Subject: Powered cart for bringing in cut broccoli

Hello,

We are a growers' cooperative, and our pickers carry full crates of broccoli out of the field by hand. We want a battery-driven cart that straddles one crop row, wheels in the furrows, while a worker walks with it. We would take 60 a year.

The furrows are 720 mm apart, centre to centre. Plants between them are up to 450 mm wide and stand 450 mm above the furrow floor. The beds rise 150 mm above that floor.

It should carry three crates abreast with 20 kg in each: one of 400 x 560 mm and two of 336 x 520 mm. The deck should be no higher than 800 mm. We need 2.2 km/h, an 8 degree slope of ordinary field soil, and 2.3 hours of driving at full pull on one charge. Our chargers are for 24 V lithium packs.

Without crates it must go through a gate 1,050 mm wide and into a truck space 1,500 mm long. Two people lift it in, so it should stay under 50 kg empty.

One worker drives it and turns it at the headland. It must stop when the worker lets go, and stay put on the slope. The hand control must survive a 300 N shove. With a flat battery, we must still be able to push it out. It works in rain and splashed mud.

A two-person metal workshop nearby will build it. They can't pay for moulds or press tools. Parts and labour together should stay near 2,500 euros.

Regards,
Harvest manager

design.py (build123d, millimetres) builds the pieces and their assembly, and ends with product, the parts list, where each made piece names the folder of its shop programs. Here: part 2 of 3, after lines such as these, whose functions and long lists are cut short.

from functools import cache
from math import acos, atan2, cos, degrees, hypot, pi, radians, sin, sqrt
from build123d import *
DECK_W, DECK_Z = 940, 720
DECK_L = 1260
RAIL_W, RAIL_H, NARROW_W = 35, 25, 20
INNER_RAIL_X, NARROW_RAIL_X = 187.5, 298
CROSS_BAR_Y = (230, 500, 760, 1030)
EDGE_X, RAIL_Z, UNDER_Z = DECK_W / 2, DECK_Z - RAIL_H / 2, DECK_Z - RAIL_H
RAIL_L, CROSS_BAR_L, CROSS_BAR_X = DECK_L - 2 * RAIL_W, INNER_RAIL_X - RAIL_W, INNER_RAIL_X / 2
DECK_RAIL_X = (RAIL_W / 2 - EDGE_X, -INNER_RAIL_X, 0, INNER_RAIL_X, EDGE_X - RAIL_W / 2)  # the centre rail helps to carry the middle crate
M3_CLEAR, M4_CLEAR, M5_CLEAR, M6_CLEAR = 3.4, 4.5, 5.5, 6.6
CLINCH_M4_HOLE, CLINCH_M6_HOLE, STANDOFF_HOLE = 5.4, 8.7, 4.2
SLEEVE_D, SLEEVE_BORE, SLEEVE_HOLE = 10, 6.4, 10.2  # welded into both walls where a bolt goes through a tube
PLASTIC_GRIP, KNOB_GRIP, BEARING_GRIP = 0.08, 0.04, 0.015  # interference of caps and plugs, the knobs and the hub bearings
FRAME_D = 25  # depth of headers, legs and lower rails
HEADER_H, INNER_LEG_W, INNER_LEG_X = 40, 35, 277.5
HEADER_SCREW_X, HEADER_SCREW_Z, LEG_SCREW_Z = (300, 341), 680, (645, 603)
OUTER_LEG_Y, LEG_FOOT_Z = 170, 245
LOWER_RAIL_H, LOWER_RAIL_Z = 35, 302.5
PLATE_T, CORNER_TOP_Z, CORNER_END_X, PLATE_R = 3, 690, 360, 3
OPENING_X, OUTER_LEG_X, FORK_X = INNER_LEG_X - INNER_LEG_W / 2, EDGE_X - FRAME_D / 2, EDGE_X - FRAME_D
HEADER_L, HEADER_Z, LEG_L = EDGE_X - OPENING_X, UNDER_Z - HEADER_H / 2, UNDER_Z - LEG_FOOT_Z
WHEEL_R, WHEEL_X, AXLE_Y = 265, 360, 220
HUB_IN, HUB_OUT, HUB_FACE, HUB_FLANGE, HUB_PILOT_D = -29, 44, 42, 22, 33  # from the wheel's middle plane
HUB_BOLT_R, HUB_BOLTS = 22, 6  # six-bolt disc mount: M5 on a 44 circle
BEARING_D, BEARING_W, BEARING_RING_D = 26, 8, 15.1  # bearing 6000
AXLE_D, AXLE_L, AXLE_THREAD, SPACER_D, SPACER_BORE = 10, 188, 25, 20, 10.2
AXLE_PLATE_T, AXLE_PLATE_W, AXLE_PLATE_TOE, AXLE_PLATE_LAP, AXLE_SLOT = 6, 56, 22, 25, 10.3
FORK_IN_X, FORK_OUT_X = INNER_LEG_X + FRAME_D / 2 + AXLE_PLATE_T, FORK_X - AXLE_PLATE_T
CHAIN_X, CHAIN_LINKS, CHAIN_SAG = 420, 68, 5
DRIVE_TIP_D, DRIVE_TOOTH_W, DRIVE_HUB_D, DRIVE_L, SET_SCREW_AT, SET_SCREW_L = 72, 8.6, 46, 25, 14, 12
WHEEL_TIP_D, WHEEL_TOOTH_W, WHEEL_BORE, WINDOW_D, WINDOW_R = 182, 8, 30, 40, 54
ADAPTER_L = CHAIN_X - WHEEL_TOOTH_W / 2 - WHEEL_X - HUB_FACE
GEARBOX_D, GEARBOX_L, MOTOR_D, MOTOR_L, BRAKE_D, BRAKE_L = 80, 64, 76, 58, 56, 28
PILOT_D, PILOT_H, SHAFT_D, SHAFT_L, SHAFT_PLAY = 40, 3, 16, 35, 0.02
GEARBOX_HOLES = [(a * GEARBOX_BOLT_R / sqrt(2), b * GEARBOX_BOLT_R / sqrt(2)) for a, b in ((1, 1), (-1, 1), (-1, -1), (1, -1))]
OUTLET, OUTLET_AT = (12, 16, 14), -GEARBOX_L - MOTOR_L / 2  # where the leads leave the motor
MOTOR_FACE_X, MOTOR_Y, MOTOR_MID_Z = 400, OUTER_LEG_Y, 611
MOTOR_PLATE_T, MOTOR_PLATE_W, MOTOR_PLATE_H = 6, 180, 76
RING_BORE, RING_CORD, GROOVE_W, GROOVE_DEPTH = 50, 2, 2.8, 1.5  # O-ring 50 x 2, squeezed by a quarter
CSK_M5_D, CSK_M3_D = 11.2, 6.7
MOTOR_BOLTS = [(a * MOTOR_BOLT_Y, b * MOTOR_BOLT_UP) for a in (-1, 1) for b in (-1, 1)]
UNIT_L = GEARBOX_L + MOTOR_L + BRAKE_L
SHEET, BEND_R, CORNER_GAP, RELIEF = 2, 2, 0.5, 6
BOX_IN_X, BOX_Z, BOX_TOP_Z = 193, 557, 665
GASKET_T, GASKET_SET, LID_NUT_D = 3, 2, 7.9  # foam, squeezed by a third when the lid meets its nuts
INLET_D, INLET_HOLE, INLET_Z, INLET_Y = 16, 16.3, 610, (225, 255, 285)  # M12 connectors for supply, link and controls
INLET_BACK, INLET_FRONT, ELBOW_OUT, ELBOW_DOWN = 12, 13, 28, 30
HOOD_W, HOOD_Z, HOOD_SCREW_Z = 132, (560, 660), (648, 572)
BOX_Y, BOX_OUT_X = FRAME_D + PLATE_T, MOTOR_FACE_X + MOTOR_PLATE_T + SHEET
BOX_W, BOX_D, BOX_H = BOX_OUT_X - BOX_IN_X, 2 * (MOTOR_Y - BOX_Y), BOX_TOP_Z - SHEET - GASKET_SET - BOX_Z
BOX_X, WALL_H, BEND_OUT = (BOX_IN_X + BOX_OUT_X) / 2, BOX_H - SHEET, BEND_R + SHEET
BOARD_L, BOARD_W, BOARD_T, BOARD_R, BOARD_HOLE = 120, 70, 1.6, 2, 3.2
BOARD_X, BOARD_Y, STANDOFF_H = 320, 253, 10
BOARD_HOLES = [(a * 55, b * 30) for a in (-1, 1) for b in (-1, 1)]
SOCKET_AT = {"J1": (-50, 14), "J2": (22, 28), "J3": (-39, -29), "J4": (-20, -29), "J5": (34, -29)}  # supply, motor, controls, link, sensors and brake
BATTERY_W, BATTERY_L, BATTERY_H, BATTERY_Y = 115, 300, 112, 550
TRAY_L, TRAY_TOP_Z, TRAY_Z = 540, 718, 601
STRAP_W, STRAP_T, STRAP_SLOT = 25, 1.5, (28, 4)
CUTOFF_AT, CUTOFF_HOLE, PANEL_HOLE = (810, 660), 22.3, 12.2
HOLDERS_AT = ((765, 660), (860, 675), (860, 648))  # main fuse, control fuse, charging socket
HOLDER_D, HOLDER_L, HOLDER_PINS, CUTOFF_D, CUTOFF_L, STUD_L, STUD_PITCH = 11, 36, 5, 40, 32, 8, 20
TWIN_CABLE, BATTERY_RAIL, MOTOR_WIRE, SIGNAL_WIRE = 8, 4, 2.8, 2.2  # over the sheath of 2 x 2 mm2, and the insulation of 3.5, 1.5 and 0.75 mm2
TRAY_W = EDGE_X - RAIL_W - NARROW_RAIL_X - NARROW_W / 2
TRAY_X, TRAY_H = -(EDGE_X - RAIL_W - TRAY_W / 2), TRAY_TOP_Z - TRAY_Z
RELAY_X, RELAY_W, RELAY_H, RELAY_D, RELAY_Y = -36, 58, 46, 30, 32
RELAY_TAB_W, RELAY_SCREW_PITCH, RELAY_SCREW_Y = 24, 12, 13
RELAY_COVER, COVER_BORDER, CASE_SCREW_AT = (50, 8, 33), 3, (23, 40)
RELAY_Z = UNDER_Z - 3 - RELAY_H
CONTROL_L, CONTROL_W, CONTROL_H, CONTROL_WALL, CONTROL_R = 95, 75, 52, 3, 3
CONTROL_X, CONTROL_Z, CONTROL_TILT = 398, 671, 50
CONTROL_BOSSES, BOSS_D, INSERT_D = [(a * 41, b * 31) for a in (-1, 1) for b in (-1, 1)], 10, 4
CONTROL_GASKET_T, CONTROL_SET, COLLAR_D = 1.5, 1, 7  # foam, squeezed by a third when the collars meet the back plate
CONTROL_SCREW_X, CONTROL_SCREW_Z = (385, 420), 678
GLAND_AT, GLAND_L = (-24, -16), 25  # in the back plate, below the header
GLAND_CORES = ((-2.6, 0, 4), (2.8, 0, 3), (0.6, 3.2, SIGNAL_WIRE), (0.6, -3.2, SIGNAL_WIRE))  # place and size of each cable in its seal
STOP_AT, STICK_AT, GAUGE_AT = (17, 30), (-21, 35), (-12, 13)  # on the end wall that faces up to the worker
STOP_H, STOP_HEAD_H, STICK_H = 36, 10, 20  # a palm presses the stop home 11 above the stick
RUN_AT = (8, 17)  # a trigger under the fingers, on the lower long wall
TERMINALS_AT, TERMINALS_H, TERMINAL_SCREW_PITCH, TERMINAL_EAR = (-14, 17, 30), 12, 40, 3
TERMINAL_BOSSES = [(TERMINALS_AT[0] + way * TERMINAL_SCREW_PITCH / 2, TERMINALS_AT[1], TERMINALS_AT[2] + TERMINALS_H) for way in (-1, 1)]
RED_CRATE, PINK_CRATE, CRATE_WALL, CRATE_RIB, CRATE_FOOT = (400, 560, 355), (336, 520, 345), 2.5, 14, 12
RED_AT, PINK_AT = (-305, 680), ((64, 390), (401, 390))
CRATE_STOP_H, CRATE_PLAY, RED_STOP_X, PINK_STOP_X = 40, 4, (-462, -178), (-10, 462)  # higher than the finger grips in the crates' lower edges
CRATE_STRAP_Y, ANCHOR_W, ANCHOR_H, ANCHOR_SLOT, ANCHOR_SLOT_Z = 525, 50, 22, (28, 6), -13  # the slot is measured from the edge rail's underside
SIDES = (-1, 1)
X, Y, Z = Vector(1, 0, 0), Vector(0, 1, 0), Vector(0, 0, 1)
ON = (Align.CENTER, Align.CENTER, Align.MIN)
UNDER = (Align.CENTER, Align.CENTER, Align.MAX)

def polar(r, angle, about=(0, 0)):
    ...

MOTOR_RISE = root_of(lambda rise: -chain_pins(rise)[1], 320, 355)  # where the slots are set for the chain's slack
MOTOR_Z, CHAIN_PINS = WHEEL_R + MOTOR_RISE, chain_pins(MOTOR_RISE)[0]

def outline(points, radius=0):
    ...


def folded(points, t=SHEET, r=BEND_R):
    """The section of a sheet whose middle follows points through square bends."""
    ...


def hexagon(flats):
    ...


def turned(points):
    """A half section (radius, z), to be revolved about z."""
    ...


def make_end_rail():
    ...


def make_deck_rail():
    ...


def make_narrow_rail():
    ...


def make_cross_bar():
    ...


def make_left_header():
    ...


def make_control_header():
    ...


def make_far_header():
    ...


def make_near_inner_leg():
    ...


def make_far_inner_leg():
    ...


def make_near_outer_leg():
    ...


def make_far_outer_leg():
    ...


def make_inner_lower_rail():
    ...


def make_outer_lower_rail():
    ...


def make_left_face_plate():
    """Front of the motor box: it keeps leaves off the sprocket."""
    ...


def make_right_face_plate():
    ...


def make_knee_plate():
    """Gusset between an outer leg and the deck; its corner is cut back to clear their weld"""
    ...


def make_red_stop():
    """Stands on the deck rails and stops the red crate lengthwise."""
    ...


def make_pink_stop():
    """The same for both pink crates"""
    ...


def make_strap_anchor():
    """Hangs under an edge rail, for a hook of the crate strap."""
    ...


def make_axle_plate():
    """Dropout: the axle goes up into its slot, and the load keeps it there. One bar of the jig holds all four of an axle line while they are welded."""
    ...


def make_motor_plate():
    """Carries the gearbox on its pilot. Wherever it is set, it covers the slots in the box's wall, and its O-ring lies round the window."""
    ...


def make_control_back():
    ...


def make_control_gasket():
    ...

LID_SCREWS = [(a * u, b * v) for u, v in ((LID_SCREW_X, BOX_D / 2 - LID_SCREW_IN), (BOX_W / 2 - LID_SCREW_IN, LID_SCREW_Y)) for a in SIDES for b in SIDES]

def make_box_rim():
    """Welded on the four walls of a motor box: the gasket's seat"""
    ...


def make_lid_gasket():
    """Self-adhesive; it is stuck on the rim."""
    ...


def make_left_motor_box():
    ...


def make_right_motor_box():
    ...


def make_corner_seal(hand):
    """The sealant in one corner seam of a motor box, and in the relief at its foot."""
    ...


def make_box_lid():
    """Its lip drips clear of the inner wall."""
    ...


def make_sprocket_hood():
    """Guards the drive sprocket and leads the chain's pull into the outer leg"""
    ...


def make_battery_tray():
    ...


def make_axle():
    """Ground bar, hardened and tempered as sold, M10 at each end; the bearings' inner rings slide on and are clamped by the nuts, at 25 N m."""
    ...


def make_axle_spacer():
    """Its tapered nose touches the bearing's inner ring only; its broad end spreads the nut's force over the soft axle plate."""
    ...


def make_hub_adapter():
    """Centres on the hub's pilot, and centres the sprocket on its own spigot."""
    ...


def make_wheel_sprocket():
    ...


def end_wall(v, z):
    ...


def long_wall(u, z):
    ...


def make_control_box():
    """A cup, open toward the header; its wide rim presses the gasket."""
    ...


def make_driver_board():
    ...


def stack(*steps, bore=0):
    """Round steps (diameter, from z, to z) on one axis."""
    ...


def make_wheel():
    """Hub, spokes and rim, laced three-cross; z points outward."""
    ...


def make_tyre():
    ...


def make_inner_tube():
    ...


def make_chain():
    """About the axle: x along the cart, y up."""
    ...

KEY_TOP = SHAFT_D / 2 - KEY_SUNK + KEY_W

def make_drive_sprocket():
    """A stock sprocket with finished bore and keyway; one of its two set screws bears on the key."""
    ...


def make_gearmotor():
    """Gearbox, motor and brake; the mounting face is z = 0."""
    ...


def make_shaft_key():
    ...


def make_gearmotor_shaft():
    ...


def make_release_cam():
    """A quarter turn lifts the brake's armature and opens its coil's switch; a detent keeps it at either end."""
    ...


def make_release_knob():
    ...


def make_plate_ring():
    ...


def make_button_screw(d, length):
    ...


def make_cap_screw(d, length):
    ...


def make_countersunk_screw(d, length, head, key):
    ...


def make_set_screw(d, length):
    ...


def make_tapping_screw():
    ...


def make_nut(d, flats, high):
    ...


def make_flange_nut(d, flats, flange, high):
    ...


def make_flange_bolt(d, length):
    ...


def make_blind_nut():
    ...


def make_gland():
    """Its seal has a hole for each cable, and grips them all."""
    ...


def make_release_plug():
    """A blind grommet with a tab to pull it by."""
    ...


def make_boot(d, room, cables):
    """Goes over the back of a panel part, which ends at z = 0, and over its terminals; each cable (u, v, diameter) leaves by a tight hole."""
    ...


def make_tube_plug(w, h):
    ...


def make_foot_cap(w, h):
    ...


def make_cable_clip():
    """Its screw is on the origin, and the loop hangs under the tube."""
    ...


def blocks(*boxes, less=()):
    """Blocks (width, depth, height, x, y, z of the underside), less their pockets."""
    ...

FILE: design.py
def make_socket(w, d, h):
    """A shrouded board header with a keyway."""
    return blocks((w, d, h, 0, 0, 0), less=[(w - 2, d - 2, h, 0, 0, 2), (2, 2, h, 0, d / 2 - 1, 2)])


def make_plug(w, d, h, grip):
    return blocks((w - 2 + PLASTIC_GRIP, d - 2, h - 2, 0, 0, 2), (1.8, 2, h - 2, 0, d / 2 - 1, 2), (w, d, grip, 0, 0, h))


CONNECTORS = {"Power": ((12, 8.6, 12), 10), "Motor": ((17, 8.6, 12), 10), "Signal": ((15, 5.8, 7), 3), "Sensor": ((22.5, 5.8, 7), 3)}  # the header's size, and the plug's grip
SOCKET_KINDS = {"J1": "Power", "J2": "Motor", "J3": "Signal", "J4": "Signal", "J5": "Sensor"}
BATTERY_SOCKET = (35, 73)  # across and up, on the pack's far end
BATTERY_PINS = ((-3, BATTERY_RAIL), (3, BATTERY_RAIL), (-9, SIGNAL_WIRE), (9, SIGNAL_WIRE))  # plus and minus, for the cart and for charging


def make_inlet():
    """Panel connector M12 on an M16 thread; the panel's face is z = 0."""
    with BuildPart() as part:
        add(stack((14, -INLET_BACK, -9), (INLET_D, -9, 0), (12, 0, INLET_FRONT)))
        extrude(hexagon(19), amount=3)
    return part.part


def make_elbow(d):
    with BuildPart() as part:
        add(stack((d, 4, ELBOW_OUT + d / 2)))
        with Locations(Plane((0, 0, ELBOW_OUT), z_dir=X)):
            Cylinder(d / 2 - 1, ELBOW_DOWN, align=ON)
        Hole(6, INLET_FRONT)
    return part.part


def make_battery():
    with BuildPart() as part:
        Box(BATTERY_W, BATTERY_L, BATTERY_H, align=ON)
        fillet(part.edges().filter_by(Axis.Y), 4)
        with Locations((BATTERY_SOCKET[0], BATTERY_L / 2, BATTERY_SOCKET[1])):
            Box(24, 24, 8, mode=Mode.SUBTRACT)
    return part.part


def make_battery_plug():
    with BuildPart() as part:
        add(blocks((24 + PLASTIC_GRIP, 8, 12, 0, 0, -12), (28, 14, 20, 0, 0, 0)))
        for u, d in BATTERY_PINS:
            with Locations((u, 0)):
                Hole(d / 2)
    return part.part


def make_battery_strap():
    high = BATTERY_H + SHEET
    return blocks((STRAP_W, BATTERY_L + 2 * STRAP_T, high + 2 * STRAP_T, 0, 0, -STRAP_T), (STRAP_W + 8, 6, 30, 0, -BATTERY_L / 2 - 3, 40), less=[(2 * STRAP_W, BATTERY_L, high, 0, 0, 0)])


def make_cutoff_switch():
    """Goes in from behind the panel, whose face is z = 0."""
    with BuildPart() as part:
        add(stack((CUTOFF_D, -CUTOFF_L, -SHEET), (22, -SHEET, 10), (10, 10, 16)))
        with Locations((0, 0, 16)):
            Box(20, 6, 14, align=ON)
        with GridLocations(STUD_PITCH, 0, 2, 1), Locations((0, 0, -CUTOFF_L)):
            Cylinder(3, STUD_L, align=UNDER)
    return part.part


def make_thumb_stick():
    """Springs back to its middle. It is set at 45 degrees, so that each of its two axes gives one wheel's speed and sense."""
    with BuildPart() as part:
        revolve(turned([(0, -24), (7.5, -24), (7.5, -10), (INLET_D / 2, -10), (INLET_D / 2, 0), (10, 0), (10, 3), (8, 3), (3, 12), (3, STICK_H - 5), (7, STICK_H - 4),
                        (7, STICK_H), (0, STICK_H - 1)]))
    return part.part


def make_terminal_strip():
    with BuildPart() as part:
        add(blocks((32, 16, TERMINALS_H, 0, 0, 0), (TERMINAL_SCREW_PITCH + 8, 8, TERMINAL_EAR, 0, 0, TERMINALS_H - TERMINAL_EAR)))
        with GridLocations(TERMINAL_SCREW_PITCH, 0, 2, 1):
            Hole(M3_CLEAR / 2)
    return part.part


def make_stop_head():
    with BuildPart() as part:
        add(stack((14, STOP_H - STOP_HEAD_H - 5, STOP_H - STOP_HEAD_H), (30, STOP_H - STOP_HEAD_H, STOP_H)))
        fillet(part.edges().sort_by(Axis.Z)[-1], 5)
    return part.part


RELAY_PLUGS = {"power": (8, 30), "coil": (-19, 12)}  # x and width, under the relay


def make_relay():
    """Its front cover has a sunk panel, and two screws above it close the case."""
    wide, deep, high = RELAY_COVER
    with BuildPart() as part:
        add(blocks((RELAY_W, RELAY_D, RELAY_H, 0, RELAY_D / 2, 0), (*RELAY_COVER, 0, -deep / 2, 0), less=[(w - 4, 14, 8, x, 10, 0) for x, w in RELAY_PLUGS.values()]))
        fillet(part.edges().filter_by(Axis.Y).group_by(Axis.Z)[-1], 3)
        chamfer(part.edges().group_by(Axis.Y)[0], 1)
        with BuildSketch(Plane.XZ.offset(deep)):
            with Locations((0, high / 2)):
                RectangleRounded(wide - 2 * COVER_BORDER, high - 2 * COVER_BORDER, 1)
        extrude(amount=-0.6, mode=Mode.SUBTRACT)
        with Locations(*[Plane((way * CASE_SCREW_AT[0], 0, CASE_SCREW_AT[1]), z_dir=-Y) for way in SIDES]):
            Cone(3, 2, 2, align=ON)
            with Locations((0, 0, 2)), PolarLocations(0, 2, angular_range=180):
                Box(3, 0.7, 1.2, align=UNDER, mode=Mode.SUBTRACT)
    return part.part


def make_relay_tab():
    top, t = UNDER_Z - RELAY_Z, 1.5
    with BuildPart() as part:
        extrude(Plane.YZ * folded([(-t / 2, 33), (-t / 2, top - t / 2), (RELAY_SCREW_Y - RELAY_Y - 7, top - t / 2)], t, 1), amount=RELAY_TAB_W / 2, both=True)
        with Locations(*[(way * RELAY_SCREW_PITCH / 2, RELAY_SCREW_Y - RELAY_Y) for way in SIDES]):
            Hole(M4_CLEAR / 2)
    return part.part


def make_relay_plug(w):
    return blocks((w - 4 + PLASTIC_GRIP, 14, 8, 0, 0, 0), (w, 20, 24, 0, 0, -24))


# ======================================================================== bought: crates
def crate(size, band, posts, shelves, sill, hand, side_posts, perforate, band_rib=False):
    """A stacking crate: thin perforated walls behind flanges and ribs. perforate gives the holes of one panel."""
    w, length, h = size
    rib, top_panel = CRATE_WALL, h - band
    with BuildPart() as part:
        with BuildSketch():
            RectangleRounded(w - 2 * CRATE_RIB - 16, length - 2 * CRATE_RIB - 16, 8)
        extrude(amount=CRATE_FOOT)
        with BuildSketch(Plane.XY.offset(CRATE_FOOT)):
            RectangleRounded(w - 2 * CRATE_RIB, length - 2 * CRATE_RIB, 10)
        extrude(amount=h - CRATE_FOOT)
        for z, t in ((CRATE_FOOT, rib), (top_panel, rib), (h - 4, 4)):
            with BuildSketch(Plane.XY.offset(z)):
                RectangleRounded(w, length, 16)
            extrude(amount=t)
        for face, depth, columns in ((Plane.XZ, length, posts), (Plane.YZ, w, side_posts)):
            corner = (w + length - depth) / 2 - 20
            with BuildSketch(face):
                with Locations(*[(way * u, (h + CRATE_FOOT) / 2) for u in (*columns, corner) for way in SIDES]):
                    Rectangle(rib, h - CRATE_FOOT)
                with Locations(*[(0, z) for z in shelves]):
                    Rectangle(2 * columns[-1], rib)
                if face == Plane.XZ:
                    with Locations((0, shelves[1])):
                        Rectangle(2 * posts[0] - rib, 2 * rib, mode=Mode.SUBTRACT)
                    with Locations((0, hand[0] - rib / 2)):
                        Rectangle(2 * posts[0], rib)
                    if band_rib:
                        with Locations((0, h - band / 2)):
                            Rectangle(rib, band)
            extrude(amount=depth / 2, both=True)
        grip = [(-sill[0] - 14, CRATE_FOOT), (-sill[0], sill[1]), (sill[0], sill[1]), (sill[0] + 14, CRATE_FOOT)]
        for way in SIDES:  # the lower flange steps up to a finger grip, and there are cord eyes under the top band
            wall, side_wall = Plane.XZ.offset(way * (length / 2 - CRATE_RIB)), Plane.YZ.offset(way * (w / 2 - CRATE_RIB))
            extrude(wall * outline([(u + (1 if u > 0 else -1) * 2, z + rib * (z > CRATE_FOOT)) for u, z in grip]), amount=CRATE_RIB, dir=-way * Y)
            extrude(wall * outline([(u, z - (z == CRATE_FOOT)) for u, z in grip]), amount=CRATE_RIB, dir=-way * Y, mode=Mode.SUBTRACT)
            for face, u in ((wall, posts[1] + 10), (side_wall, side_posts[-1] + 10)):
                with BuildSketch(face):
                    with Locations(*[(side * u, top_panel - 6) for side in SIDES]):
                        Circle(10)
                        Circle(7.5, mode=Mode.SUBTRACT)
                extrude(amount=way * (CRATE_RIB - 4))
        with BuildSketch(Plane.XY.offset(CRATE_FOOT + rib)):
            RectangleRounded(w - 2 * (CRATE_RIB + rib), length - 2 * (CRATE_RIB + rib), 8)
        extrude(amount=h, mode=Mode.SUBTRACT)
        with BuildSketch(Plane.XY.offset(rib)):
            RectangleRounded(w - 2 * (CRATE_RIB + rib) - 16, length - 2 * (CRATE_RIB + rib) - 16, 6)
        extrude(amount=CRATE_FOOT, mode=Mode.SUBTRACT)
        rows = list(zip((sill[1], *shelves), (*shelves, top_panel)))
        edges = [-u for u in side_posts[::-1]] + list(side_posts)
        end_panels = [(way * sum(posts) / 2, posts[1] - posts[0], row) for way in SIDES for row in rows] + [(0, 2 * posts[0], rows[0])]
        side_panels = [((a + b) / 2, b - a, row) for a, b in zip(edges, edges[1:]) for row in rows if a + b or row == rows[0]]
        for face, depth, panels in ((Plane.XZ, length, end_panels), (Plane.YZ, w, side_panels)):
            holes = [hole for u, wide, row in panels for hole in perforate(u, wide, *row, row == rows[0])]
            if face == Plane.XZ:
                holes += outline([(way * (posts[0] - 4), z) for way, z in ((-1, hand[0]), (1, hand[0]), (1, hand[1]), (-1, hand[1]))], hand[2]).faces()
            add([Solid.extrude(face.offset(-depth / 2) * hole, face.z_dir * depth) for hole in holes], mode=Mode.SUBTRACT)
    return part.part


def lattice(u, wide, low, high, bottom):
    across, up = round((wide - 10) / 21), round((high - low - 8) / 27)
    du, dz = (wide - 8) / across, (high - low - 8) / up
    spots = [(u + du * (i - across) / 2, low + 4 + dz * j / 2) for i in range(1, 2 * across) for j in range(1, 2 * up) if (i + j) % 2 == 0]
    return [Face(Wire.make_polygon([(a - 0.36 * du, z), (a, z - 0.36 * dz), (a + 0.36 * du, z), (a, z + 0.36 * dz)])) for a, z in spots]


def slots(u, wide, low, high, bottom):
    count, tall = int((wide - 6) / 10), 34
    spots = [(u + 10 * (i - (count - 1) / 2), z) for i in range(count) for z in (high - 7 - tall, low + 7)[:1 if bottom else 2]]
    if bottom and 60 < abs(u) < 100 and wide < 80:
        spots += [(u + (1 if u > 0 else -1) * (14 + 9 * i), 21) for i in range(3)]
    return [Face(Wire.make_polygon([(a - 2.2, z), (a + 2.2, z), (a + 2.2, z + tall), (a - 2.2, z + tall)])) for a, z in spots]


def make_crate_strap():
    """Lies over all three crates, with a flat hook at each end; drawn in the cart's own x and z."""
    left, gap, right = RED_AT[0] - RED_CRATE[0] / 2, RED_AT[0] + RED_CRATE[0] / 2, PINK_AT[1][0] + PINK_CRATE[0] / 2
    red, pink, low, t = DECK_Z + RED_CRATE[2], DECK_Z + PINK_CRATE[2], DECK_Z + CRATE_FOOT, STRAP_T
    foot, back, slot = right - CRATE_RIB - 8, EDGE_X - PLATE_T, UNDER_Z + ANCHOR_SLOT_Z + ANCHOR_SLOT[1] / 2
    hook = [(EDGE_X + 1, slot - 2), (back - 2, slot - 2), (back - 2, slot + 7), (back, slot + 7), (back, slot), (EDGE_X, slot)]
    inside = [(foot, DECK_Z), (right, low), (right, pink), (gap, red), (left, red), (left, low)]
    outside = [(left - t, low - 1), (left - t, red + t), (gap, red + t), (right + t, pink + t), (right + t, low - 1), (foot + 0.7, DECK_Z - 1.4)]
    with BuildPart() as part:
        extrude(Plane.XZ * outline(hook + inside + [(-x, z) for x, z in hook[::-1]] + outside), amount=STRAP_W / 2, both=True)
        with Locations((right + t / 2, 0, DECK_Z + 200)):
            Box(12, STRAP_W + 8, 40, align=(Align.MIN, Align.CENTER, Align.CENTER))  # buckle
    return part.part


def make_red_crate():
    return crate(RED_CRATE, 42, (56, 152), (120, 214), (116, 29), (262, 286, 11), (50, 142, 234), lattice, band_rib=True)


def make_pink_crate():
    return crate(PINK_CRATE, 39, (54, 132), (114, 212), (86, 35), (268, 302, 6), (50, 135, 220), slots)


# ======================================================================== assembly
def at(origin, z_dir=Z, x_dir=None):
    return Plane(origin, x_dir=x_dir, z_dir=z_dir).location


def along(end, y):
    """y from the near end (1), or the same from the far end (-1)."""
    return y if end > 0 else DECK_L - y


if __name__ == "__main__":
    CORNERS = [(s, e) for e in (1, -1) for s in SIDES]
    MID = DECK_L / 2
    red_stop, pink_stop, strap_anchor = make_red_stop(), make_pink_stop(), make_strap_anchor()
    end_rail, deck_rail, narrow_rail, cross_bar, far_header = make_end_rail(), make_deck_rail(), make_narrow_rail(), make_cross_bar(), make_far_header()
    near_inner, far_inner, near_outer, far_outer = make_near_inner_leg(), make_far_inner_leg(), make_near_outer_leg(), make_far_outer_leg()
    inner_lower, outer_lower, knee_plate, axle_plate, motor_plate = make_inner_lower_rail(), make_outer_lower_rail(), make_knee_plate(), make_axle_plate(), make_motor_plate()
    rim, lid, gasket, hood, board = make_box_rim(), make_box_lid(), make_lid_gasket(), make_sprocket_hood(), make_driver_board()
    axle, spacer, adapter, wheel_sprocket, drive_sprocket = make_axle(), make_axle_spacer(), make_hub_adapter(), make_wheel_sprocket(), make_drive_sprocket()
    wheel, tyre, inner_tube, chain, gearmotor, shaft, key = make_wheel(), make_tyre(), make_inner_tube(), make_chain(), make_gearmotor(), make_gearmotor_shaft(), make_shaft_key()
    release_cam, release_knob, release_plug = make_release_cam(), make_release_knob(), make_release_plug()
    left_seal, right_seal, plate_ring, sleeve = make_corner_seal(-1), make_corner_seal(1), make_plate_ring(), stack((SLEEVE_D, 0, FRAME_D), bore=SLEEVE_BORE)
    inner_ring, outer_ring = stack((BEARING_RING_D, 0, BEARING_W), bore=AXLE_D), stack((BEARING_D, 0, BEARING_W), bore=BEARING_RING_D + 0.2)
    hub_sleeve = stack((14, 0, HUB_OUT - HUB_IN - 2 * BEARING_W), bore=SPACER_BORE)
    m6_nut, m10_nut, blind_nut, plate_bolt = make_flange_nut(6, 10, 14.2, 9.1), make_flange_nut(10, 15, 21.8, 13.5), make_blind_nut(), make_flange_bolt(6, 16)
    inlet_nut, button_nut, panel_nut, large_nut = make_nut(INLET_D, 20, 4), make_nut(INLET_D, 19, 3), make_nut(12, 14, 2.5), make_nut(22, 25, 4)
    m6_clinch, m4_clinch = stack((CLINCH_M6_HOLE, -0.9, 0), (11, 0, 4), bore=6), stack((CLINCH_M4_HOLE, -0.9, 0), (LID_NUT_D, 0, GASKET_SET), bore=4)
    standoff, insert = stack((STANDOFF_HOLE, 0, STANDOFF_H), bore=3), stack((INSERT_D, -6, 0), bore=3)
    hub_screw, motor_screw, back_screw = make_cap_screw(5, 30), make_countersunk_screw(5, 16, CSK_M5_D, 3), make_countersunk_screw(3, 10, CSK_M3_D, 2)
    set_screw, tapping_screw, clip, pink_crate = make_set_screw(6, SET_SCREW_L), make_tapping_screw(), make_cable_clip(), make_pink_crate()
    rail_plug, header_plug = make_tube_plug(RAIL_W, RAIL_H), make_tube_plug(HEADER_H, FRAME_D)
    inner_foot, outer_foot = make_foot_cap(INNER_LEG_W, FRAME_D), make_foot_cap(FRAME_D, FRAME_D)
    socket, plug = {kind: make_socket(*size) for kind, (size, _) in CONNECTORS.items()}, {kind: make_plug(*size, grip) for kind, (size, grip) in CONNECTORS.items()}
    inlet, supply_elbow, signal_elbow, holder = make_inlet(), make_elbow(20), make_elbow(16), stack((HOLDER_D, -HOLDER_L, -9), (12, -9, 0), (15, 0, 12))
    fuse_boot, small_boot = (make_boot(HOLDER_D, 6, [(way * HOLDER_PINS / 2, 0, wire) for way in SIDES]) for wire in (BATTERY_RAIL, SIGNAL_WIRE))
    CUTOFF_PINS = [(-STUD_PITCH / 2, 0, BATTERY_RAIL), (STUD_PITCH / 2, -1.5, BATTERY_RAIL), (STUD_PITCH / 2, 2.5, SIGNAL_WIRE)]

    # A roller seat of each sprocket points at a pin of the chain.
    top_pin = max(CHAIN_PINS, key=lambda p: p[1])
    wheel_clock, motor_clock = Vector(0, *CHAIN_PINS[0]), Vector(0, top_pin[0] + AXLE_Y - MOTOR_Y, top_pin[1] - MOTOR_RISE)
    hubs = [at((s * WHEEL_X, along(e, AXLE_Y), WHEEL_R), s * X, wheel_clock) for s, e in CORNERS]
    behind = lambda t: Pos(0, 0, -t) * Rot(180, 0, 0)
    motors = [at((s * MOTOR_FACE_X, MOTOR_Y, MOTOR_Z), s * X, Y) for s in SIDES]
    releases = [p * behind(UNIT_L) for p in motors]
    shafts = [at((s * MOTOR_FACE_X, MOTOR_Y, MOTOR_Z), s * X, motor_clock) for s in SIDES]
    pinions = [p * Pos(0, 0, CHAIN_X - MOTOR_FACE_X - DRIVE_TOOTH_W / 2) for p in shafts]
    boxes = [at((s * BOX_X, MOTOR_Y, BOX_Z), Z, s * X) for s in SIDES]
    boards = [at((s * BOARD_X, BOARD_Y, BOX_Z + STANDOFF_H), Z, s * X) for s in SIDES]
    on_board = lambda *names: [b * Pos(*SOCKET_AT[name], BOARD_T) for b in boards for name in names]
    on_inner_wall = lambda s, y, z=INLET_Z: at((s * BOX_IN_X, y, z), -s * X, -Z)
    supply_inlets = [on_inner_wall(s, INLET_Y[0]) for s in SIDES]
    signal_inlets = [on_inner_wall(s, INLET_Y[1]) for s in SIDES] + [on_inner_wall(1, INLET_Y[2])]
    headers = [at((s * (EDGE_X - HEADER_L / 2), along(e, FRAME_D / 2), HEADER_Z), -s * X, Z) for s, e in CORNERS]
    inner_legs = [at((s * INNER_LEG_X, along(e, FRAME_D / 2), LEG_FOOT_Z + LEG_L / 2), Z, -s * X) for s, e in CORNERS]
    outer_legs = [at((s * OUTER_LEG_X, along(e, OUTER_LEG_Y), LEG_FOOT_Z + LEG_L / 2), Z, s * X) for s, e in CORNERS]
    face_plates = [at((s * OPENING_X, FRAME_D + PLATE_T * (s > 0), UNDER_Z), -s * Y, s * X) for s in SIDES]
    control_back = at((CONTROL_X, 0, CONTROL_Z), -Y, X.rotate(Axis.Y, -CONTROL_TILT))
    control, gland = control_back * Pos(0, 0, PLATE_T + CONTROL_SET), control_back * Pos(*GLAND_AT, PLATE_T)
    on_end, on_side = lambda spot: control * end_wall(*spot).location, lambda spot: control * long_wall(*spot).location
    on_tray = lambda spot: at((TRAY_X - TRAY_W / 2, *spot), -X, Y)
    relay = Pos(RELAY_X, RELAY_Y, RELAY_Z)
    battery_plug = at((TRAY_X + BATTERY_SOCKET[0], BATTERY_Y + BATTERY_L / 2, TRAY_Z + SHEET + BATTERY_SOCKET[1]), Y, X)
    clips = [Pos(-CROSS_BAR_X, y, UNDER_Z) for y in CROSS_BAR_Y[:3]]
    CRIMP_AT = (2, 20, 541)

    # Bolts through the tubes: the seat of the head, and the way that it faces. They hold the boxes only; the frame stands without them.
    header_bolts = [at((s * x, 0, HEADER_SCREW_Z), -Y) for s in SIDES for x in HEADER_SCREW_X]
    leg_bolts = [at((s * INNER_LEG_X, 0, z), -Y) for s in SIDES for z in LEG_SCREW_Z]
    hood_bolts = [at((s * EDGE_X, OUTER_LEG_Y, z), s * X) for s in SIDES for z in HOOD_SCREW_Z]
    control_bolts = [at((x, FRAME_D, CONTROL_SCREW_Z), Y) for x in CONTROL_SCREW_X]

    assembly = Compound(children=[
        *[at((0, along(e, RAIL_W / 2), RAIL_Z), e * X, e * Y) * end_rail for e in (1, -1)],  # End rail
        *[at((x, MID, RAIL_Z), Y, X) * deck_rail for x in DECK_RAIL_X],  # Deck rail
        *[at((s * NARROW_RAIL_X, MID, RAIL_Z), Y, X) * narrow_rail for s in SIDES],  # Narrow rail
        *[at((s * CROSS_BAR_X, y, RAIL_Z), X, Y) * cross_bar for s in SIDES for y in CROSS_BAR_Y],  # Cross bar
        headers[0] * make_left_header(),  # Left header-1
        headers[1] * make_control_header(),  # Control header-1
        *[p * far_header for p in headers[2:]],  # Far header
        *[p * near_inner for p in inner_legs[:2]],  # Near inner leg
        *[p * far_inner for p in inner_legs[2:]],  # Far inner leg
        *[p * near_outer for p in outer_legs[:2]],  # Near outer leg
        *[p * far_outer for p in outer_legs[2:]],  # Far outer leg
        *[at((s * INNER_LEG_X, MID, LOWER_RAIL_Z), s * Y, s * X) * inner_lower for s in SIDES],  # Inner lower rail
        *[at((s * OUTER_LEG_X, MID, LOWER_RAIL_Z), s * Y, s * X) * outer_lower for s in SIDES],  # Outer lower rail
        face_plates[0] * make_left_face_plate(),  # Left face plate-1
        face_plates[1] * make_right_face_plate(),  # Right face plate-1
        *[at((sum(RED_STOP_X) / 2, RED_AT[1] + way * (RED_CRATE[1] / 2 + CRATE_PLAY), DECK_Z), way * Y, -way * X) * red_stop for way in SIDES],  # Red stop
        *[at((sum(PINK_STOP_X) / 2, PINK_AT[0][1] + way * (PINK_CRATE[1] / 2 + CRATE_PLAY), DECK_Z), way * Y, -way * X) * pink_stop for way in SIDES],  # Pink stop
        *[at((s * (EDGE_X - PLATE_T), CRATE_STRAP_Y, UNDER_Z), s * X, s * Y) * strap_anchor for s in SIDES],  # Strap anchor
        *[at((s * OUTER_LEG_X + e * PLATE_T / 2, along(e, OUTER_LEG_Y + FRAME_D / 2), UNDER_Z), -e * X, e * Y) * knee_plate for s, e in CORNERS],  # Knee plate
        *[at((s * x, along(e, AXLE_Y), WHEEL_R), s * X, s * Y) * axle_plate for x in (FORK_OUT_X, FORK_IN_X - AXLE_PLATE_T) for s, e in CORNERS],  # Axle plate
        *[at((s * EDGE_X, along(e, RAIL_W / 2), RAIL_Z), s * X, Y) * rail_plug for s, e in CORNERS],  # Rail plug
        *[at((s * EDGE_X, along(e, FRAME_D / 2), HEADER_Z), s * X, Z) * header_plug for s, e in CORNERS],  # Header plug
        *[Pos(s * INNER_LEG_X, along(e, FRAME_D / 2), LEG_FOOT_Z) * inner_foot for s, e in CORNERS],  # Inner foot cap
        *[Pos(s * OUTER_LEG_X, along(e, OUTER_LEG_Y), LEG_FOOT_Z) * outer_foot for s, e in CORNERS],  # Outer foot cap
        *[p * make_button_screw(6, 40) for p in header_bolts],  # Frame bolt
        *[p * make_button_screw(6, 35) for p in leg_bolts + hood_bolts + control_bolts],  # Box bolt
        *[p * behind(0) * sleeve for p in header_bolts + leg_bolts + hood_bolts + control_bolts],  # Sleeve
        *[p * behind(BOX_Y) * m6_nut for p in header_bolts],  # Lock nut
        *[p * behind(BOX_Y + SHEET) * m6_clinch for p in leg_bolts],  # Clinch nut
        *[p * behind(FRAME_D + SHEET) * m6_clinch for p in hood_bolts],  # Clinch nut
        *[p * Pos(*spot) * behind(0) * m6_clinch for p in motors for spot in MOTOR_BOLTS],  # Clinch nut
        *[p * behind(FRAME_D + PLATE_T) * blind_nut for p in control_bolts],  # Blind nut
        *[p * Pos(*spot, MOTOR_PLATE_T + 2 * SHEET) * plate_bolt for p in motors for spot in MOTOR_BOLTS],  # Plate bolt
        *[p * wheel for p in hubs],  # Wheel
        *[p * tyre for p in hubs],  # Tyre
        *[p * inner_tube for p in hubs],  # Inner tube
        *[p * Pos(0, 0, HUB_IN + BEARING_W) * hub_sleeve for p in hubs],  # Hub sleeve
        *[p * Pos(0, 0, z) * outer_ring for z in (HUB_OUT - BEARING_W, HUB_IN) for p in hubs],  # Bearing outer ring
        *[p * Pos(0, 0, z) * inner_ring for z in (HUB_OUT - BEARING_W, HUB_IN) for p in hubs],  # Bearing inner ring
        *[p * Pos(0, 0, (HUB_IN + HUB_OUT - AXLE_L) / 2) * axle for p in hubs],  # Axle
        *[p * end * spacer for end in (Pos(0, 0, HUB_OUT), behind(-HUB_IN)) for p in hubs],  # Axle spacer
        *[at((s * x, along(e, AXLE_Y), WHEEL_R), way * s * X) * m10_nut for x, way in ((FORK_X, 1), (FORK_IN_X - AXLE_PLATE_T, -1)) for s, e in CORNERS],  # Axle nut
        *[p * Pos(0, 0, HUB_FACE) * adapter for p in hubs[:2]],  # Hub adapter
        *[p * Pos(0, 0, HUB_FACE + ADAPTER_L) * wheel_sprocket for p in hubs[:2]],  # Wheel sprocket
        *[p * Pos(*polar(HUB_BOLT_R, 2 * pi * k / HUB_BOLTS), HUB_FACE + ADAPTER_L + WHEEL_TOOTH_W) * hub_screw for p in hubs[:2] for k in range(HUB_BOLTS)],  # Hub screw
        *[at((s * CHAIN_X, AXLE_Y, WHEEL_R), X, Y) * chain for s in SIDES],  # Chain
        *[p * drive_sprocket for p in pinions],  # Drive sprocket
        *[p * at(way * (r + SET_SCREW_L) + Z * SET_SCREW_AT, way) * set_screw for p in pinions for way, r in ((X, KEY_TOP), (Y, (SHAFT_D - SHAFT_PLAY) / 2))],  # Set screw
        *[p * gearmotor for p in motors],  # Gearmotor
        *[p * shaft for p in shafts],  # Gearmotor shaft
        *[p * key for p in shafts],  # Shaft key
        *[p * release_cam for p in releases],  # Release cam
        *[p * release_knob for p in releases],  # Release knob
        *[on_inner_wall(s, MOTOR_Y, MOTOR_MID_Z) * release_plug for s in SIDES],  # Release plug
        *[p * motor_plate for p in motors],  # Motor plate
        *[p * Pos(0, 0, MOTOR_PLATE_T - GROOVE_DEPTH / 2) * plate_ring for p in motors],  # Plate O-ring
        *[p * Pos(u, v, MOTOR_PLATE_T) * motor_screw for p in motors for u, v in GEARBOX_HOLES],  # Motor screw
        Pos(-BOX_X, MOTOR_Y, BOX_Z) * make_left_motor_box(),  # Left motor box-1
        Pos(BOX_X, MOTOR_Y, BOX_Z) * make_right_motor_box(),  # Right motor box-1
        *[at((s * BOX_OUT_X, MOTOR_Y, HOOD_Z[0]), s * X, s * Y) * hood for s in SIDES],  # Sprocket hood
        *[p * Rot(0, 0, turn) * left_seal for p in boxes for turn in (0, 180)],  # Left corner seal
        *[p * Rot(0, 0, turn) * right_seal for p in boxes for turn in (0, 180)],  # Right corner seal
        *[p * Pos(0, 0, WALL_H) * rim for p in boxes],  # Box rim
        *[p * Pos(0, 0, BOX_H) * gasket for p in boxes],  # Lid gasket
        *[p * Pos(0, 0, BOX_H + GASKET_SET) * lid for p in boxes],  # Box lid
        *[p * Pos(u, v, BOX_H) * m4_clinch for p in boxes for u, v in LID_SCREWS],  # Lid nut
        *[p * Pos(u, v, BOX_TOP_Z - BOX_Z) * make_button_screw(4, 10) for p in boxes for u, v in LID_SCREWS],  # Lid screw
        *[p * inlet for p in supply_inlets],  # Supply inlet
        *[p * inlet for p in signal_inlets],  # Signal inlet
        *[p * supply_elbow for p in supply_inlets],  # Supply elbow
        *[p * signal_elbow for p in signal_inlets],  # Signal elbow
        *[p * inlet_nut for p in [p * behind(SHEET) for p in supply_inlets + signal_inlets] + [gland * behind(PLATE_T)]],  # Inlet nut
        *[p * Pos(u, v, -STANDOFF_H) * standoff for p in boards for u, v in BOARD_HOLES],  # Standoff
        *[p * board for p in boards],  # Driver board
        *[p * Pos(u, v, BOARD_T) * make_button_screw(3, 8) for p in boards for u, v in BOARD_HOLES],  # Board screw
        *[p * socket["Power"] for p in on_board("J1")],  # Power socket
        *[p * plug["Power"] for p in on_board("J1")],  # Power plug
        *[p * socket["Motor"] for p in on_board("J2")],  # Motor socket
        *[p * plug["Motor"] for p in on_board("J2")],  # Motor plug
        *[p * socket["Signal"] for p in on_board("J3") + on_board("J4")],  # Signal socket
        *[p * plug["Signal"] for p in on_board("J3") + on_board("J4")[1:]],  # Signal plug
        *[p * socket["Sensor"] for p in on_board("J5")],  # Sensor socket
        *[p * plug["Sensor"] for p in on_board("J5")],  # Sensor plug
        Pos(TRAY_X, MID, TRAY_Z) * make_battery_tray(),  # Battery tray-1
        Pos(TRAY_X, BATTERY_Y, TRAY_Z + SHEET) * make_battery(),  # Battery-1
        Pos(TRAY_X, BATTERY_Y, TRAY_Z) * make_battery_strap(),  # Battery strap-1
        battery_plug * make_battery_plug(),  # Battery plug-1
        on_tray(CUTOFF_AT) * make_cutoff_switch(),  # Cut-off switch-1
        on_tray(HOLDERS_AT[0]) * holder,  # Main fuse-1
        on_tray(HOLDERS_AT[1]) * holder,  # Control fuse-1
        on_tray(HOLDERS_AT[2]) * holder,  # Charging socket-1
        on_tray(CUTOFF_AT) * behind(CUTOFF_L) * make_boot(CUTOFF_D, STUD_L + 4, CUTOFF_PINS),  # Switch boot-1
        on_tray(HOLDERS_AT[0]) * behind(HOLDER_L) * fuse_boot,  # Fuse boot-1
        *[on_tray(spot) * behind(HOLDER_L) * small_boot for spot in HOLDERS_AT[1:]],  # Small boot
        relay * make_relay(),  # Main relay-1
        relay * make_relay_tab(),  # Relay tab-1
        relay * Pos(RELAY_PLUGS["power"][0], 10, 0) * make_relay_plug(RELAY_PLUGS["power"][1]),  # Relay plug-1
        relay * Pos(RELAY_PLUGS["coil"][0], 10, 0) * make_relay_plug(RELAY_PLUGS["coil"][1]),  # Coil plug-1
        *[p * clip for p in clips],  # Cable clip
        *[p * behind(2.4) * tapping_screw for p in clips],  # Tapping screw
        *[Pos(RELAY_X + way * RELAY_SCREW_PITCH / 2, RELAY_SCREW_Y, UNDER_Z) * behind(1.5) * tapping_screw for way in SIDES],  # Tapping screw
        at(CRIMP_AT, X) * stack((7, -14, 14), bore=3),  # Crimp joint-1
        control_back * make_control_back(),  # Control back-1
        control_back * Pos(0, 0, PLATE_T) * make_control_gasket(),  # Control gasket-1
        control * make_control_box(),  # Control box-1
        *[control * Pos(*spot) * behind(0) * insert for spot in [(u, v, -CONTROL_SET) for u, v in CONTROL_BOSSES] + TERMINAL_BOSSES],  # Threaded insert
        *[control_back * Pos(u, v) * behind(0) * back_screw for u, v in CONTROL_BOSSES],  # Back screw
        on_end(STOP_AT) * stack((21, -30, -12), (22, -12, 0), (28, 0, 5), (22, 5, STOP_H - STOP_HEAD_H - 5)),  # Stop button-1
        on_end(STOP_AT) * make_stop_head(),  # Stop button head-1
        on_end(STICK_AT) * make_thumb_stick(),  # Thumb stick-1
        on_end(GAUGE_AT) * stack((11, -17, -9), (12, -9, 0), (16, 0, 2)),  # Charge gauge-1
        on_side(RUN_AT) * stack((15, -20, -10), (INLET_D, -10, 0), (20, 0, 2), (16, 2, 6)),  # Run button-1
        control * Pos(*TERMINALS_AT) * make_terminal_strip(),  # Terminal strip-1
        *[control * Pos(*spot) * behind(TERMINAL_EAR) * make_button_screw(3, 8) for spot in TERMINAL_BOSSES],  # Board screw
        *[p * behind(CONTROL_WALL) * button_nut for p in (on_end(STICK_AT), on_side(RUN_AT))],  # Button nut
        on_end(GAUGE_AT) * behind(CONTROL_WALL) * panel_nut,  # Panel nut-1
        *[on_tray(spot) * behind(SHEET) * panel_nut for spot in HOLDERS_AT],  # Panel nut
        *[p * large_nut for p in (on_end(STOP_AT) * behind(CONTROL_WALL), on_tray(CUTOFF_AT))],  # Switch nut
        gland * make_gland(),  # Cable gland-1

        Pos(*RED_AT, DECK_Z) * make_red_crate(),  # Red crate-1
        *[Pos(*spot, DECK_Z) * pink_crate for spot in PINK_AT],  # Pink crate
        Pos(0, CRATE_STRAP_Y, 0) * make_crate_strap(),  # Crate strap-1
    ])

    # ==================================================================== product
    def each(name, *numbers):
        return [f"{name}-{k}" for k in numbers]

    def run(name, first, count):
        return each(name, *range(first, first + count))

    def put(names, way=Z, travel=60):
        return {"put": [names] if isinstance(names, str) else names, "from": list(way), "travel": travel}

    def fed(name, *moves):
        """A piece that goes in by several straight moves, given from its place outward."""
        return {"put": [name] if isinstance(name, str) else name, "path": [list(move) for move in moves]}

    def group(name, *steps):
        return {"group": name, "steps": list(steps)}

    def made(name, material, finish):
        return {name: {"folder": name.lower().replace(" ", "_"), "material": material, "finish": finish}}

    def bought(name, finish, material, grams, *threads, **more):
        return {"bought": name, "finish": finish, "material": material, "grams": grams, **({"threads": list(threads)} if threads else {}), **more}

    def thread(male, d, pitch, z0, z1, x=0, y=0):
        return {"male": male, "d": d, "pitch": pitch, "from": [x, y, z0], "to": [x, y, z1]}

    def standard(name):
        return {"bought": name, "finish": "stainless steel"}

    def corner_seals(k):
        return run("Left corner seal", 2 * k - 1, 2) + run("Right corner seal", 2 * k - 1, 2)

    SIDE_NAMES = {1: "left", 2: "right"}
    WHEELS = {1: "left wheel", 2: "right wheel", 3: "far left wheel", 4: "far right wheel"}
    BOXES, SIGNAL_INLETS = {1: "Left motor box-1", 2: "Right motor box-1"}, {1: (1,), 2: (2, 3)}
    HEADERS = ["Left header-1", "Control header-1", "Far header-1", "Far header-2"]
    LEGS = {frame: [f"{end} {frame.lower()} leg-{k}" for end in ("Near", "Far") for k in (1, 2)] for frame in ("Inner", "Outer")}
    EDGE_RAILS, LONG_RAILS = {1: "Deck rail-1", 2: "Deck rail-5"}, run("Deck rail", 1, 5) + run("Narrow rail", 1, 2)
    SLEEVED = [tube for tube in HEADERS[:2] + LEGS["Inner"][:2] + LEGS["Outer"][:2] + HEADERS[1:2] for _ in SIDES]  # the tube of each sleeve
    PANEL_U, PANEL_V = X.rotate(Axis.Y, -CONTROL_TILT), Z.rotate(Axis.Y, -CONTROL_TILT)

    def side_frames(k):
        return [group(f"{SIDE_NAMES[k]} {frame.lower()} frame", put(f"{frame} lower rail-{k}"), put(LEGS[frame][k - 1], -Y), put(LEGS[frame][k + 1], Y)) for frame in ("Outer", "Inner")]

    def sockets(k):
        return [f"{kind} socket-{k}" for kind in CONNECTORS] + [f"Signal socket-{k + 2}"]

    def drive_unit(k):
        name, out = SIDE_NAMES[k], SIDES[k - 1] * X
        return [
            group(f"{name} motor plate", put(f"Motor plate-{k}"), put(run("Clinch nut", 4 * k + 5, 4), -out)),
            group(f"{name} gearmotor", put([f"Gearmotor-{k}", f"Gearmotor shaft-{k}", f"Release cam-{k}"]), put(f"@{name} motor plate", out), put(run("Motor screw", 4 * k - 3, 4), out),
                  put(f"Plate O-ring-{k}", out)),
            group(f"{name} driver", put(f"Driver board-{k}"), put(sockets(k))),
            group(f"{name} hood", put(f"Sprocket hood-{k}"), put(run("Clinch nut", 2 * k + 3, 2), -out)),
            group(f"{name} drive", put(BOXES[k]), put(f"Box rim-{k}"), fed(run("Clinch nut", 2 * k - 1, 2), Y * 40, Z * 120), put(run("Standoff", 4 * k - 3, 4), -Z, 20),
                  put(run("Lid nut", 8 * k - 7, 8), Z, 20),
                  *[{"put": [bead], "in_place": "poured"} for bead in corner_seals(k)],
                  fed(f"@{name} gearmotor", -out * 41, Z * 120), put(f"Shaft key-{k}", shafts[k - 1].x_axis.direction, 20), put(f"Drive sprocket-{k}", out),
                  *[put(f"Set screw-{2 * k - 1 + n}", way, 20) for n, way in enumerate((shafts[k - 1].x_axis.direction, shafts[k - 1].y_axis.direction))],
                  put(f"@{name} hood", out), put(run("Plate bolt", 4 * k - 3, 4), out, 30), put(f"Release knob-{k}", -out, 80), put(f"Release plug-{k}", -out, 20),
                  put([f"Supply inlet-{k}", *each("Signal inlet", *SIGNAL_INLETS[k])], -out), fed(each("Inlet nut", k, *[n + 2 for n in SIGNAL_INLETS[k]]), out * 28, -Y * 12, Z * 80),
                  put(f"@{name} driver", Z, 120), put(run("Board screw", 4 * k - 3, 4), Z, 20),
                  put([f"Power plug-{k}", f"Motor plug-{k}", f"Sensor plug-{k}", *each("Signal plug", *SIGNAL_INLETS[k])], Z, 20),
                  put(f"Lid gasket-{k}"), put(f"Box lid-{k}"), put(run("Lid screw", 8 * k - 7, 8))),
        ]

    def wheel_unit(k):
        out = CORNERS[k - 1][0] * X
        rings = lambda n: [f"Bearing outer ring-{n}", f"Bearing inner ring-{n}"]
        sprocket = [put(f"Hub adapter-{k}", out), put(f"Wheel sprocket-{k}", out), put(run("Hub screw", 6 * k - 5, 6), out)] if k < 3 else []
        return [group(WHEELS[k], put([f"Wheel-{k}", f"Tyre-{k}", f"Inner tube-{k}"]), put(rings(k + 4), -out), put(f"Hub sleeve-{k}", out, 100), put(rings(k), out), *sprocket,
                      put(f"Axle-{k}", out, 200), put(f"Axle spacer-{k}", out, 80), put(f"Axle spacer-{k + 4}", -out, 80)),
                put("@" + WHEELS[k], -Z, 320), put(f"Axle nut-{k}", out, 30), put(f"Axle nut-{k + 4}", -out, 30)]

    order = [
        group("deck", put("End rail-1"), put(LONG_RAILS), put(run("Cross bar", 1, 8)), put("End rail-2", Y), put(HEADERS, -Z), put("Battery tray-1", -Z),
              put(run("Red stop", 1, 2) + run("Pink stop", 1, 2)), put(run("Strap anchor", 1, 2), -Z)),
        *side_frames(1), *side_frames(2), put("@deck"),
        *[put(f"@{name} {frame} frame", -Z) for name in SIDE_NAMES.values() for frame in ("outer", "inner")],
        put(each("Knee plate", 1, 3), -X), put(each("Knee plate", 2, 4), X), put(each("Axle plate", 1, 3, 6, 8), X, 30), put(each("Axle plate", 2, 4, 5, 7), -X, 30),
        put(run("Sleeve", 1, 8) + each("Sleeve", 13, 14), -Y, 40), put(each("Sleeve", 9, 10), -X, 40), put(each("Sleeve", 11, 12), X, 40),
        put(["Left face plate-1", "Right face plate-1"], Y, 30), put(run("Frame bolt", 1, 4), -Y, 55), put(run("Lock nut", 1, 4), Y, 16),
        put(run("Inner foot cap", 1, 4) + run("Outer foot cap", 1, 4), -Z, 30),
        *[put(each(name, k, k + 2), s * X, 30) for name in ("Rail plug", "Header plug") for k, s in zip((1, 2), SIDES)],
        group("control back", put("Control back-1"), put(each("Blind nut", 1, 2), -Y), put("Cable gland-1", -Y), put("Inlet nut-6", Y), put("Control gasket-1", -Y)),
        group("control box", put("Control box-1"), put(run("Threaded insert", 1, 6), Y),
              put("Thumb stick-1", PANEL_U), fed("Button nut-1", -PANEL_U * 24, PANEL_V * 3, Y * 60), put("Charge gauge-1", PANEL_U), fed("Panel nut-1", -PANEL_U * 18, Y * 60),
              put(["Stop button-1", "Stop button head-1"], PANEL_U), fed("Switch nut-1", -PANEL_U * 28, Y * 60), put("Run button-1", -PANEL_V), fed("Button nut-2", PANEL_V * 19, Y * 60),
              put("Terminal strip-1", Y), put(each("Board screw", 9, 10), Y), put("@control back", Y), put(run("Back screw", 1, 4), Y)),
        put("@control box", -Y), put(each("Box bolt", 9, 10), Y, 55),
        *drive_unit(1), put("@left drive", X, 280), *drive_unit(2), put("@right drive", -X, 280),
        put(run("Box bolt", 1, 4), -Y, 55), put(each("Box bolt", 5, 6), -X, 55), put(each("Box bolt", 7, 8), X, 55),
        put(["Supply elbow-1", "Signal elbow-1"], X, 20), put(["Supply elbow-2", *each("Signal elbow", 2, 3)], -X, 20),
        *[step for k in WHEELS for step in wheel_unit(k)],
        *[{"put": [name], "in_place": "threaded"} for name in each("Chain", 1, 2)],  # closed by its joining link
        fed("Cut-off switch-1", X * 36, Z * 100), put("Switch nut-2", -X), put(["Main fuse-1", "Control fuse-1", "Charging socket-1"], -X), put(run("Panel nut", 2, 3), X, 40),
        put(["Switch boot-1", "Fuse boot-1", *each("Small boot", 1, 2)], X, 30),
        put(["Main relay-1", "Relay tab-1"], -Z), put(run("Cable clip", 1, 3), -Z), put(run("Tapping screw", 1, 5), -Z), put(["Relay plug-1", "Coil plug-1"], -Z), put("Crimp joint-1", -Z),
        put("Battery-1", Z, 150), {"put": ["Battery strap-1"], "in_place": "threaded"}, put("Battery plug-1", Y, 20),
        put("Red crate-1"), put("Pink crate-1"), put("Pink crate-2"), {"put": ["Crate strap-1"], "in_place": "threaded"},
    ]

    # Screws without a lock nut go in with medium threadlocker, except those in plastic
    joins = [
        *[[rail, end, "weld"] for rail in LONG_RAILS for end in each("End rail", 1, 2)],  # TIG, with 5356 filler, which anodises to the same shade
        *[[f"Cross bar-{k + 1}", rail, "weld"] for k in range(8) for rail in run("Deck rail", 2 + k // 4, 2)],
        *[[name, f"End rail-{1 + k // 2}", "weld"] for k, name in enumerate(HEADERS)],
        *[[LEGS[frame][k - 1], f"{frame} lower rail-{2 - k % 2}", "weld"] for frame in ("Inner", "Outer") for k in WHEELS],
        *[[LEGS["Inner"][k - 1], HEADERS[k - 1], "weld"] for k in WHEELS], *[[LEGS["Outer"][k - 1], EDGE_RAILS[2 - k % 2], "weld"] for k in WHEELS],
        *[[f"Knee plate-{k}", name, "weld"] for k in WHEELS for name in (LEGS["Outer"][k - 1], EDGE_RAILS[2 - k % 2])],
        *[[f"Axle plate-{k + n}", f"{frame} lower rail-{2 - k % 2}", "weld"] for frame, n in (("Outer", 0), ("Inner", 4)) for k in WHEELS],
        *[["Battery tray-1", rail, "weld"] for rail in ("Deck rail-1", "Narrow rail-1")],  # stitched from below
        *[[f"Red stop-{k}", rail, "weld"] for k in (1, 2) for rail in ("Deck rail-1", "Narrow rail-1", "Deck rail-2")],
        *[[f"Pink stop-{k}", rail, "weld"] for k in (1, 2) for rail in (*run("Deck rail", 3, 3), "Narrow rail-2")],
        *[[f"Strap anchor-{k}", EDGE_RAILS[k], "weld"] for k in EDGE_RAILS],
        *[[f"Sleeve-{k}", tube, "weld"] for k, tube in enumerate(SLEEVED, 1)],  # at both ends, and dressed flush
        *[[f"Box rim-{k}", BOXES[k], "weld"] for k in BOXES],  # all round from outside, clamped flat, and dressed flush
        *[[f"{frame} foot cap-{k}", LEGS[frame][k - 1], "press"] for frame in ("Inner", "Outer") for k in WHEELS],
        *[[f"Rail plug-{k}", f"End rail-{(k + 1) // 2}", "press"] for k in WHEELS], *[[f"Header plug-{k}", HEADERS[k - 1], "press"] for k in WHEELS],
        *[[f"Bearing outer ring-{k + n}", f"Wheel-{k}", "press"] for k in WHEELS for n in (0, 4)],
        # Clinch nuts and standoffs lock by the sheet that flows into their undercut
        *[[name, BOXES[k], "press"] for k in BOXES for name in run("Clinch nut", 2 * k - 1, 2) + run("Standoff", 4 * k - 3, 4)],
        *[[name, f"Box rim-{k}", "press"] for k in BOXES for name in run("Lid nut", 8 * k - 7, 8)],
        *[[name, f"Sprocket hood-{k}", "press"] for k in BOXES for name in run("Clinch nut", 2 * k + 3, 2)],
        *[[name, f"Motor plate-{k}", "press"] for k in BOXES for name in run("Clinch nut", 4 * k + 5, 4)], *[[name, "Control back-1", "press"] for name in each("Blind nut", 1, 2)],
        *[[name, BOXES[k], "glue"] for k in BOXES for name in corner_seals(k)], *[[f"Lid gasket-{k}", f"Box rim-{k}", "glue"] for k in BOXES],
        *[[name, f"Driver board-{k}", "solder"] for k in BOXES for name in sockets(k)],
        *[[name, "Control box-1", "press"] for name in run("Threaded insert", 1, 6)],  # knurled, and melted in
        *[[f"Release knob-{k}", f"Release cam-{k}", "press"] for k in BOXES],
        ["Switch boot-1", "Cut-off switch-1", "press"], ["Fuse boot-1", "Main fuse-1", "press"], ["Small boot-1", "Control fuse-1", "press"], ["Small boot-2", "Charging socket-1", "press"],
        # Each electric plug holds by its own catch and contacts, and comes out by hand
        *[[f"{kind} plug-{k}", f"{kind} socket-{k}", "press"] for kind in CONNECTORS for k in BOXES], ["Signal plug-3", "Signal socket-4", "press"],
        ["Relay plug-1", "Main relay-1", "press"], ["Coil plug-1", "Main relay-1", "press"], ["Battery plug-1", "Battery-1", "press"],
        # The strap runs through two slots and under the tray's floor, and so holds the pack down too
        ["Battery-1", "Battery tray-1", "rests"], ["Battery strap-1", "Battery-1", "tie"],
        *[["Red crate-1", name, "rests"] for name in ("Deck rail-1", "Narrow rail-1", "Deck rail-2")],
        *[["Pink crate-1", name, "rests"] for name in each("Deck rail", 3, 4)], *[["Pink crate-2", name, "rests"] for name in ("Narrow rail-2", "Deck rail-5")],
        *[["Crate strap-1", name, "tie"] for name in run("Strap anchor", 1, 2)],  # unhooked, it lets the crates come away
    ]

    def lead(d, colour, *points):
        """A cable through points of the frame; it runs straight between the first two and between the last two."""
        path = [Vector(p) for p in points]
        legs = [(b - a).normalized() for a, b in zip(path, path[1:])]
        ways = [legs[0], legs[0], *((a + b).normalized() for a, b in zip(legs[1:-2], legs[2:-1])), legs[-1], legs[-1]]
        return {"d": d, "finish": f"{colour} rubber", "through": [["frame", list(p), list(way)] for p, way in zip(path, ways)]}

    def leaving(place, x, y, z, straight=4):
        """Two points of a lead that leaves a terminal along its z."""
        return [(place * Pos(x, y, z + n)).position for n in (0, straight)]

    def board_pin(k, name, x=0):
        size, grip = CONNECTORS[SOCKET_KINDS[name]]
        return leaving(on_board(name)[k], x, 0, size[2] + grip, 8)

    def to_board(d, colour, start, k, name, x=0, top=630):
        """A lead inside a motor box, in an arch over the board to one of its plugs."""
        pin, above = board_pin(k, name, x)
        ahead = start[1] + (start[1] - start[0]).normalized() * 18
        over = lambda share, z: Vector(*tuple(ahead + (pin - ahead) * share)[:2], z)
        return lead(d, colour, *start, over(0, start[1].Z + 6), over(0.55, top), over(0.97, top - 18), above, pin)

    def relay_pin(plug, x, y):
        return leaving(relay * Pos(RELAY_PLUGS[plug][0] + x, 10 + y, 0) * behind(0), 0, 0, 24)

    def under_deck(dx, dz):
        """Forward through the three clips."""
        return [(-CROSS_BAR_X - 12 + dx, y + way * 14, UNDER_Z - 6 + dz) for y in CROSS_BAR_Y[2::-1] for way in (1, -1)]

    def in_control(*points):
        return [(control * Pos(*p)).position for p in points]

    def from_control(k):
        """From the side of the terminal strip out through the gland."""
        u, v, _ = GLAND_CORES[k]
        x, edge, z = GLAND_AT[0] + u, TERMINALS_AT[1] - 8, TERMINALS_AT[2] + TERMINALS_H / 2 - v
        return in_control((x, edge, z), (x, edge - 4, z), (x, GLAND_AT[1] + v + 9, z)) + [(gland * Pos(u, v, n)).position for n in (GLAND_L + 1, GLAND_L / 2, -9)]

    def behind_header(k, n):
        """From the gland round the end of the right box's lid, and inward over it; n keeps the leads apart."""
        return [*from_control(k), (408, 17 + n, 641 + n), (438, 20 + n, 642 + n), (453 + n, 35, 655), (448 + n, 47 + n, 675), (425, 54 + n, 680), (290, 54 + n, 680)]

    pack_pin = lambda k: leaving(battery_plug, BATTERY_PINS[k][0], 0, -12, 36)
    cutoff_pin = lambda k: leaving(on_tray(CUTOFF_AT) * behind(CUTOFF_L), *CUTOFF_PINS[k][:2], STUD_L, 10)
    holder_pin = lambda k, way: leaving(on_tray(HOLDERS_AT[k]) * behind(HOLDER_L), way * HOLDER_PINS / 2, 0, 0, 12)
    inlet_pin = lambda place, y=0: leaving(place * behind(INLET_BACK), 0, y, 0)
    elbow_pin = lambda place: leaving(place * at((ELBOW_DOWN, 0, ELBOW_OUT), X), 0, 0, 0, 6)
    motor_pin = lambda k, y, z: [(motors[k] * Pos(MOTOR_D / 2 + OUTLET[0] / 2 + n, y * SIDES[k], OUTLET_AT + z)).position for n in (0, 4)]
    strip_pin = lambda u, v: [(TERMINALS_AT[0] + u, TERMINALS_AT[1] + v, TERMINALS_AT[2] - n) for n in (0, 3)]
    end_pin = lambda spot, depth, v: [(CONTROL_L / 2 - depth - n, spot[0] + v, spot[1]) for n in (3, 0)]
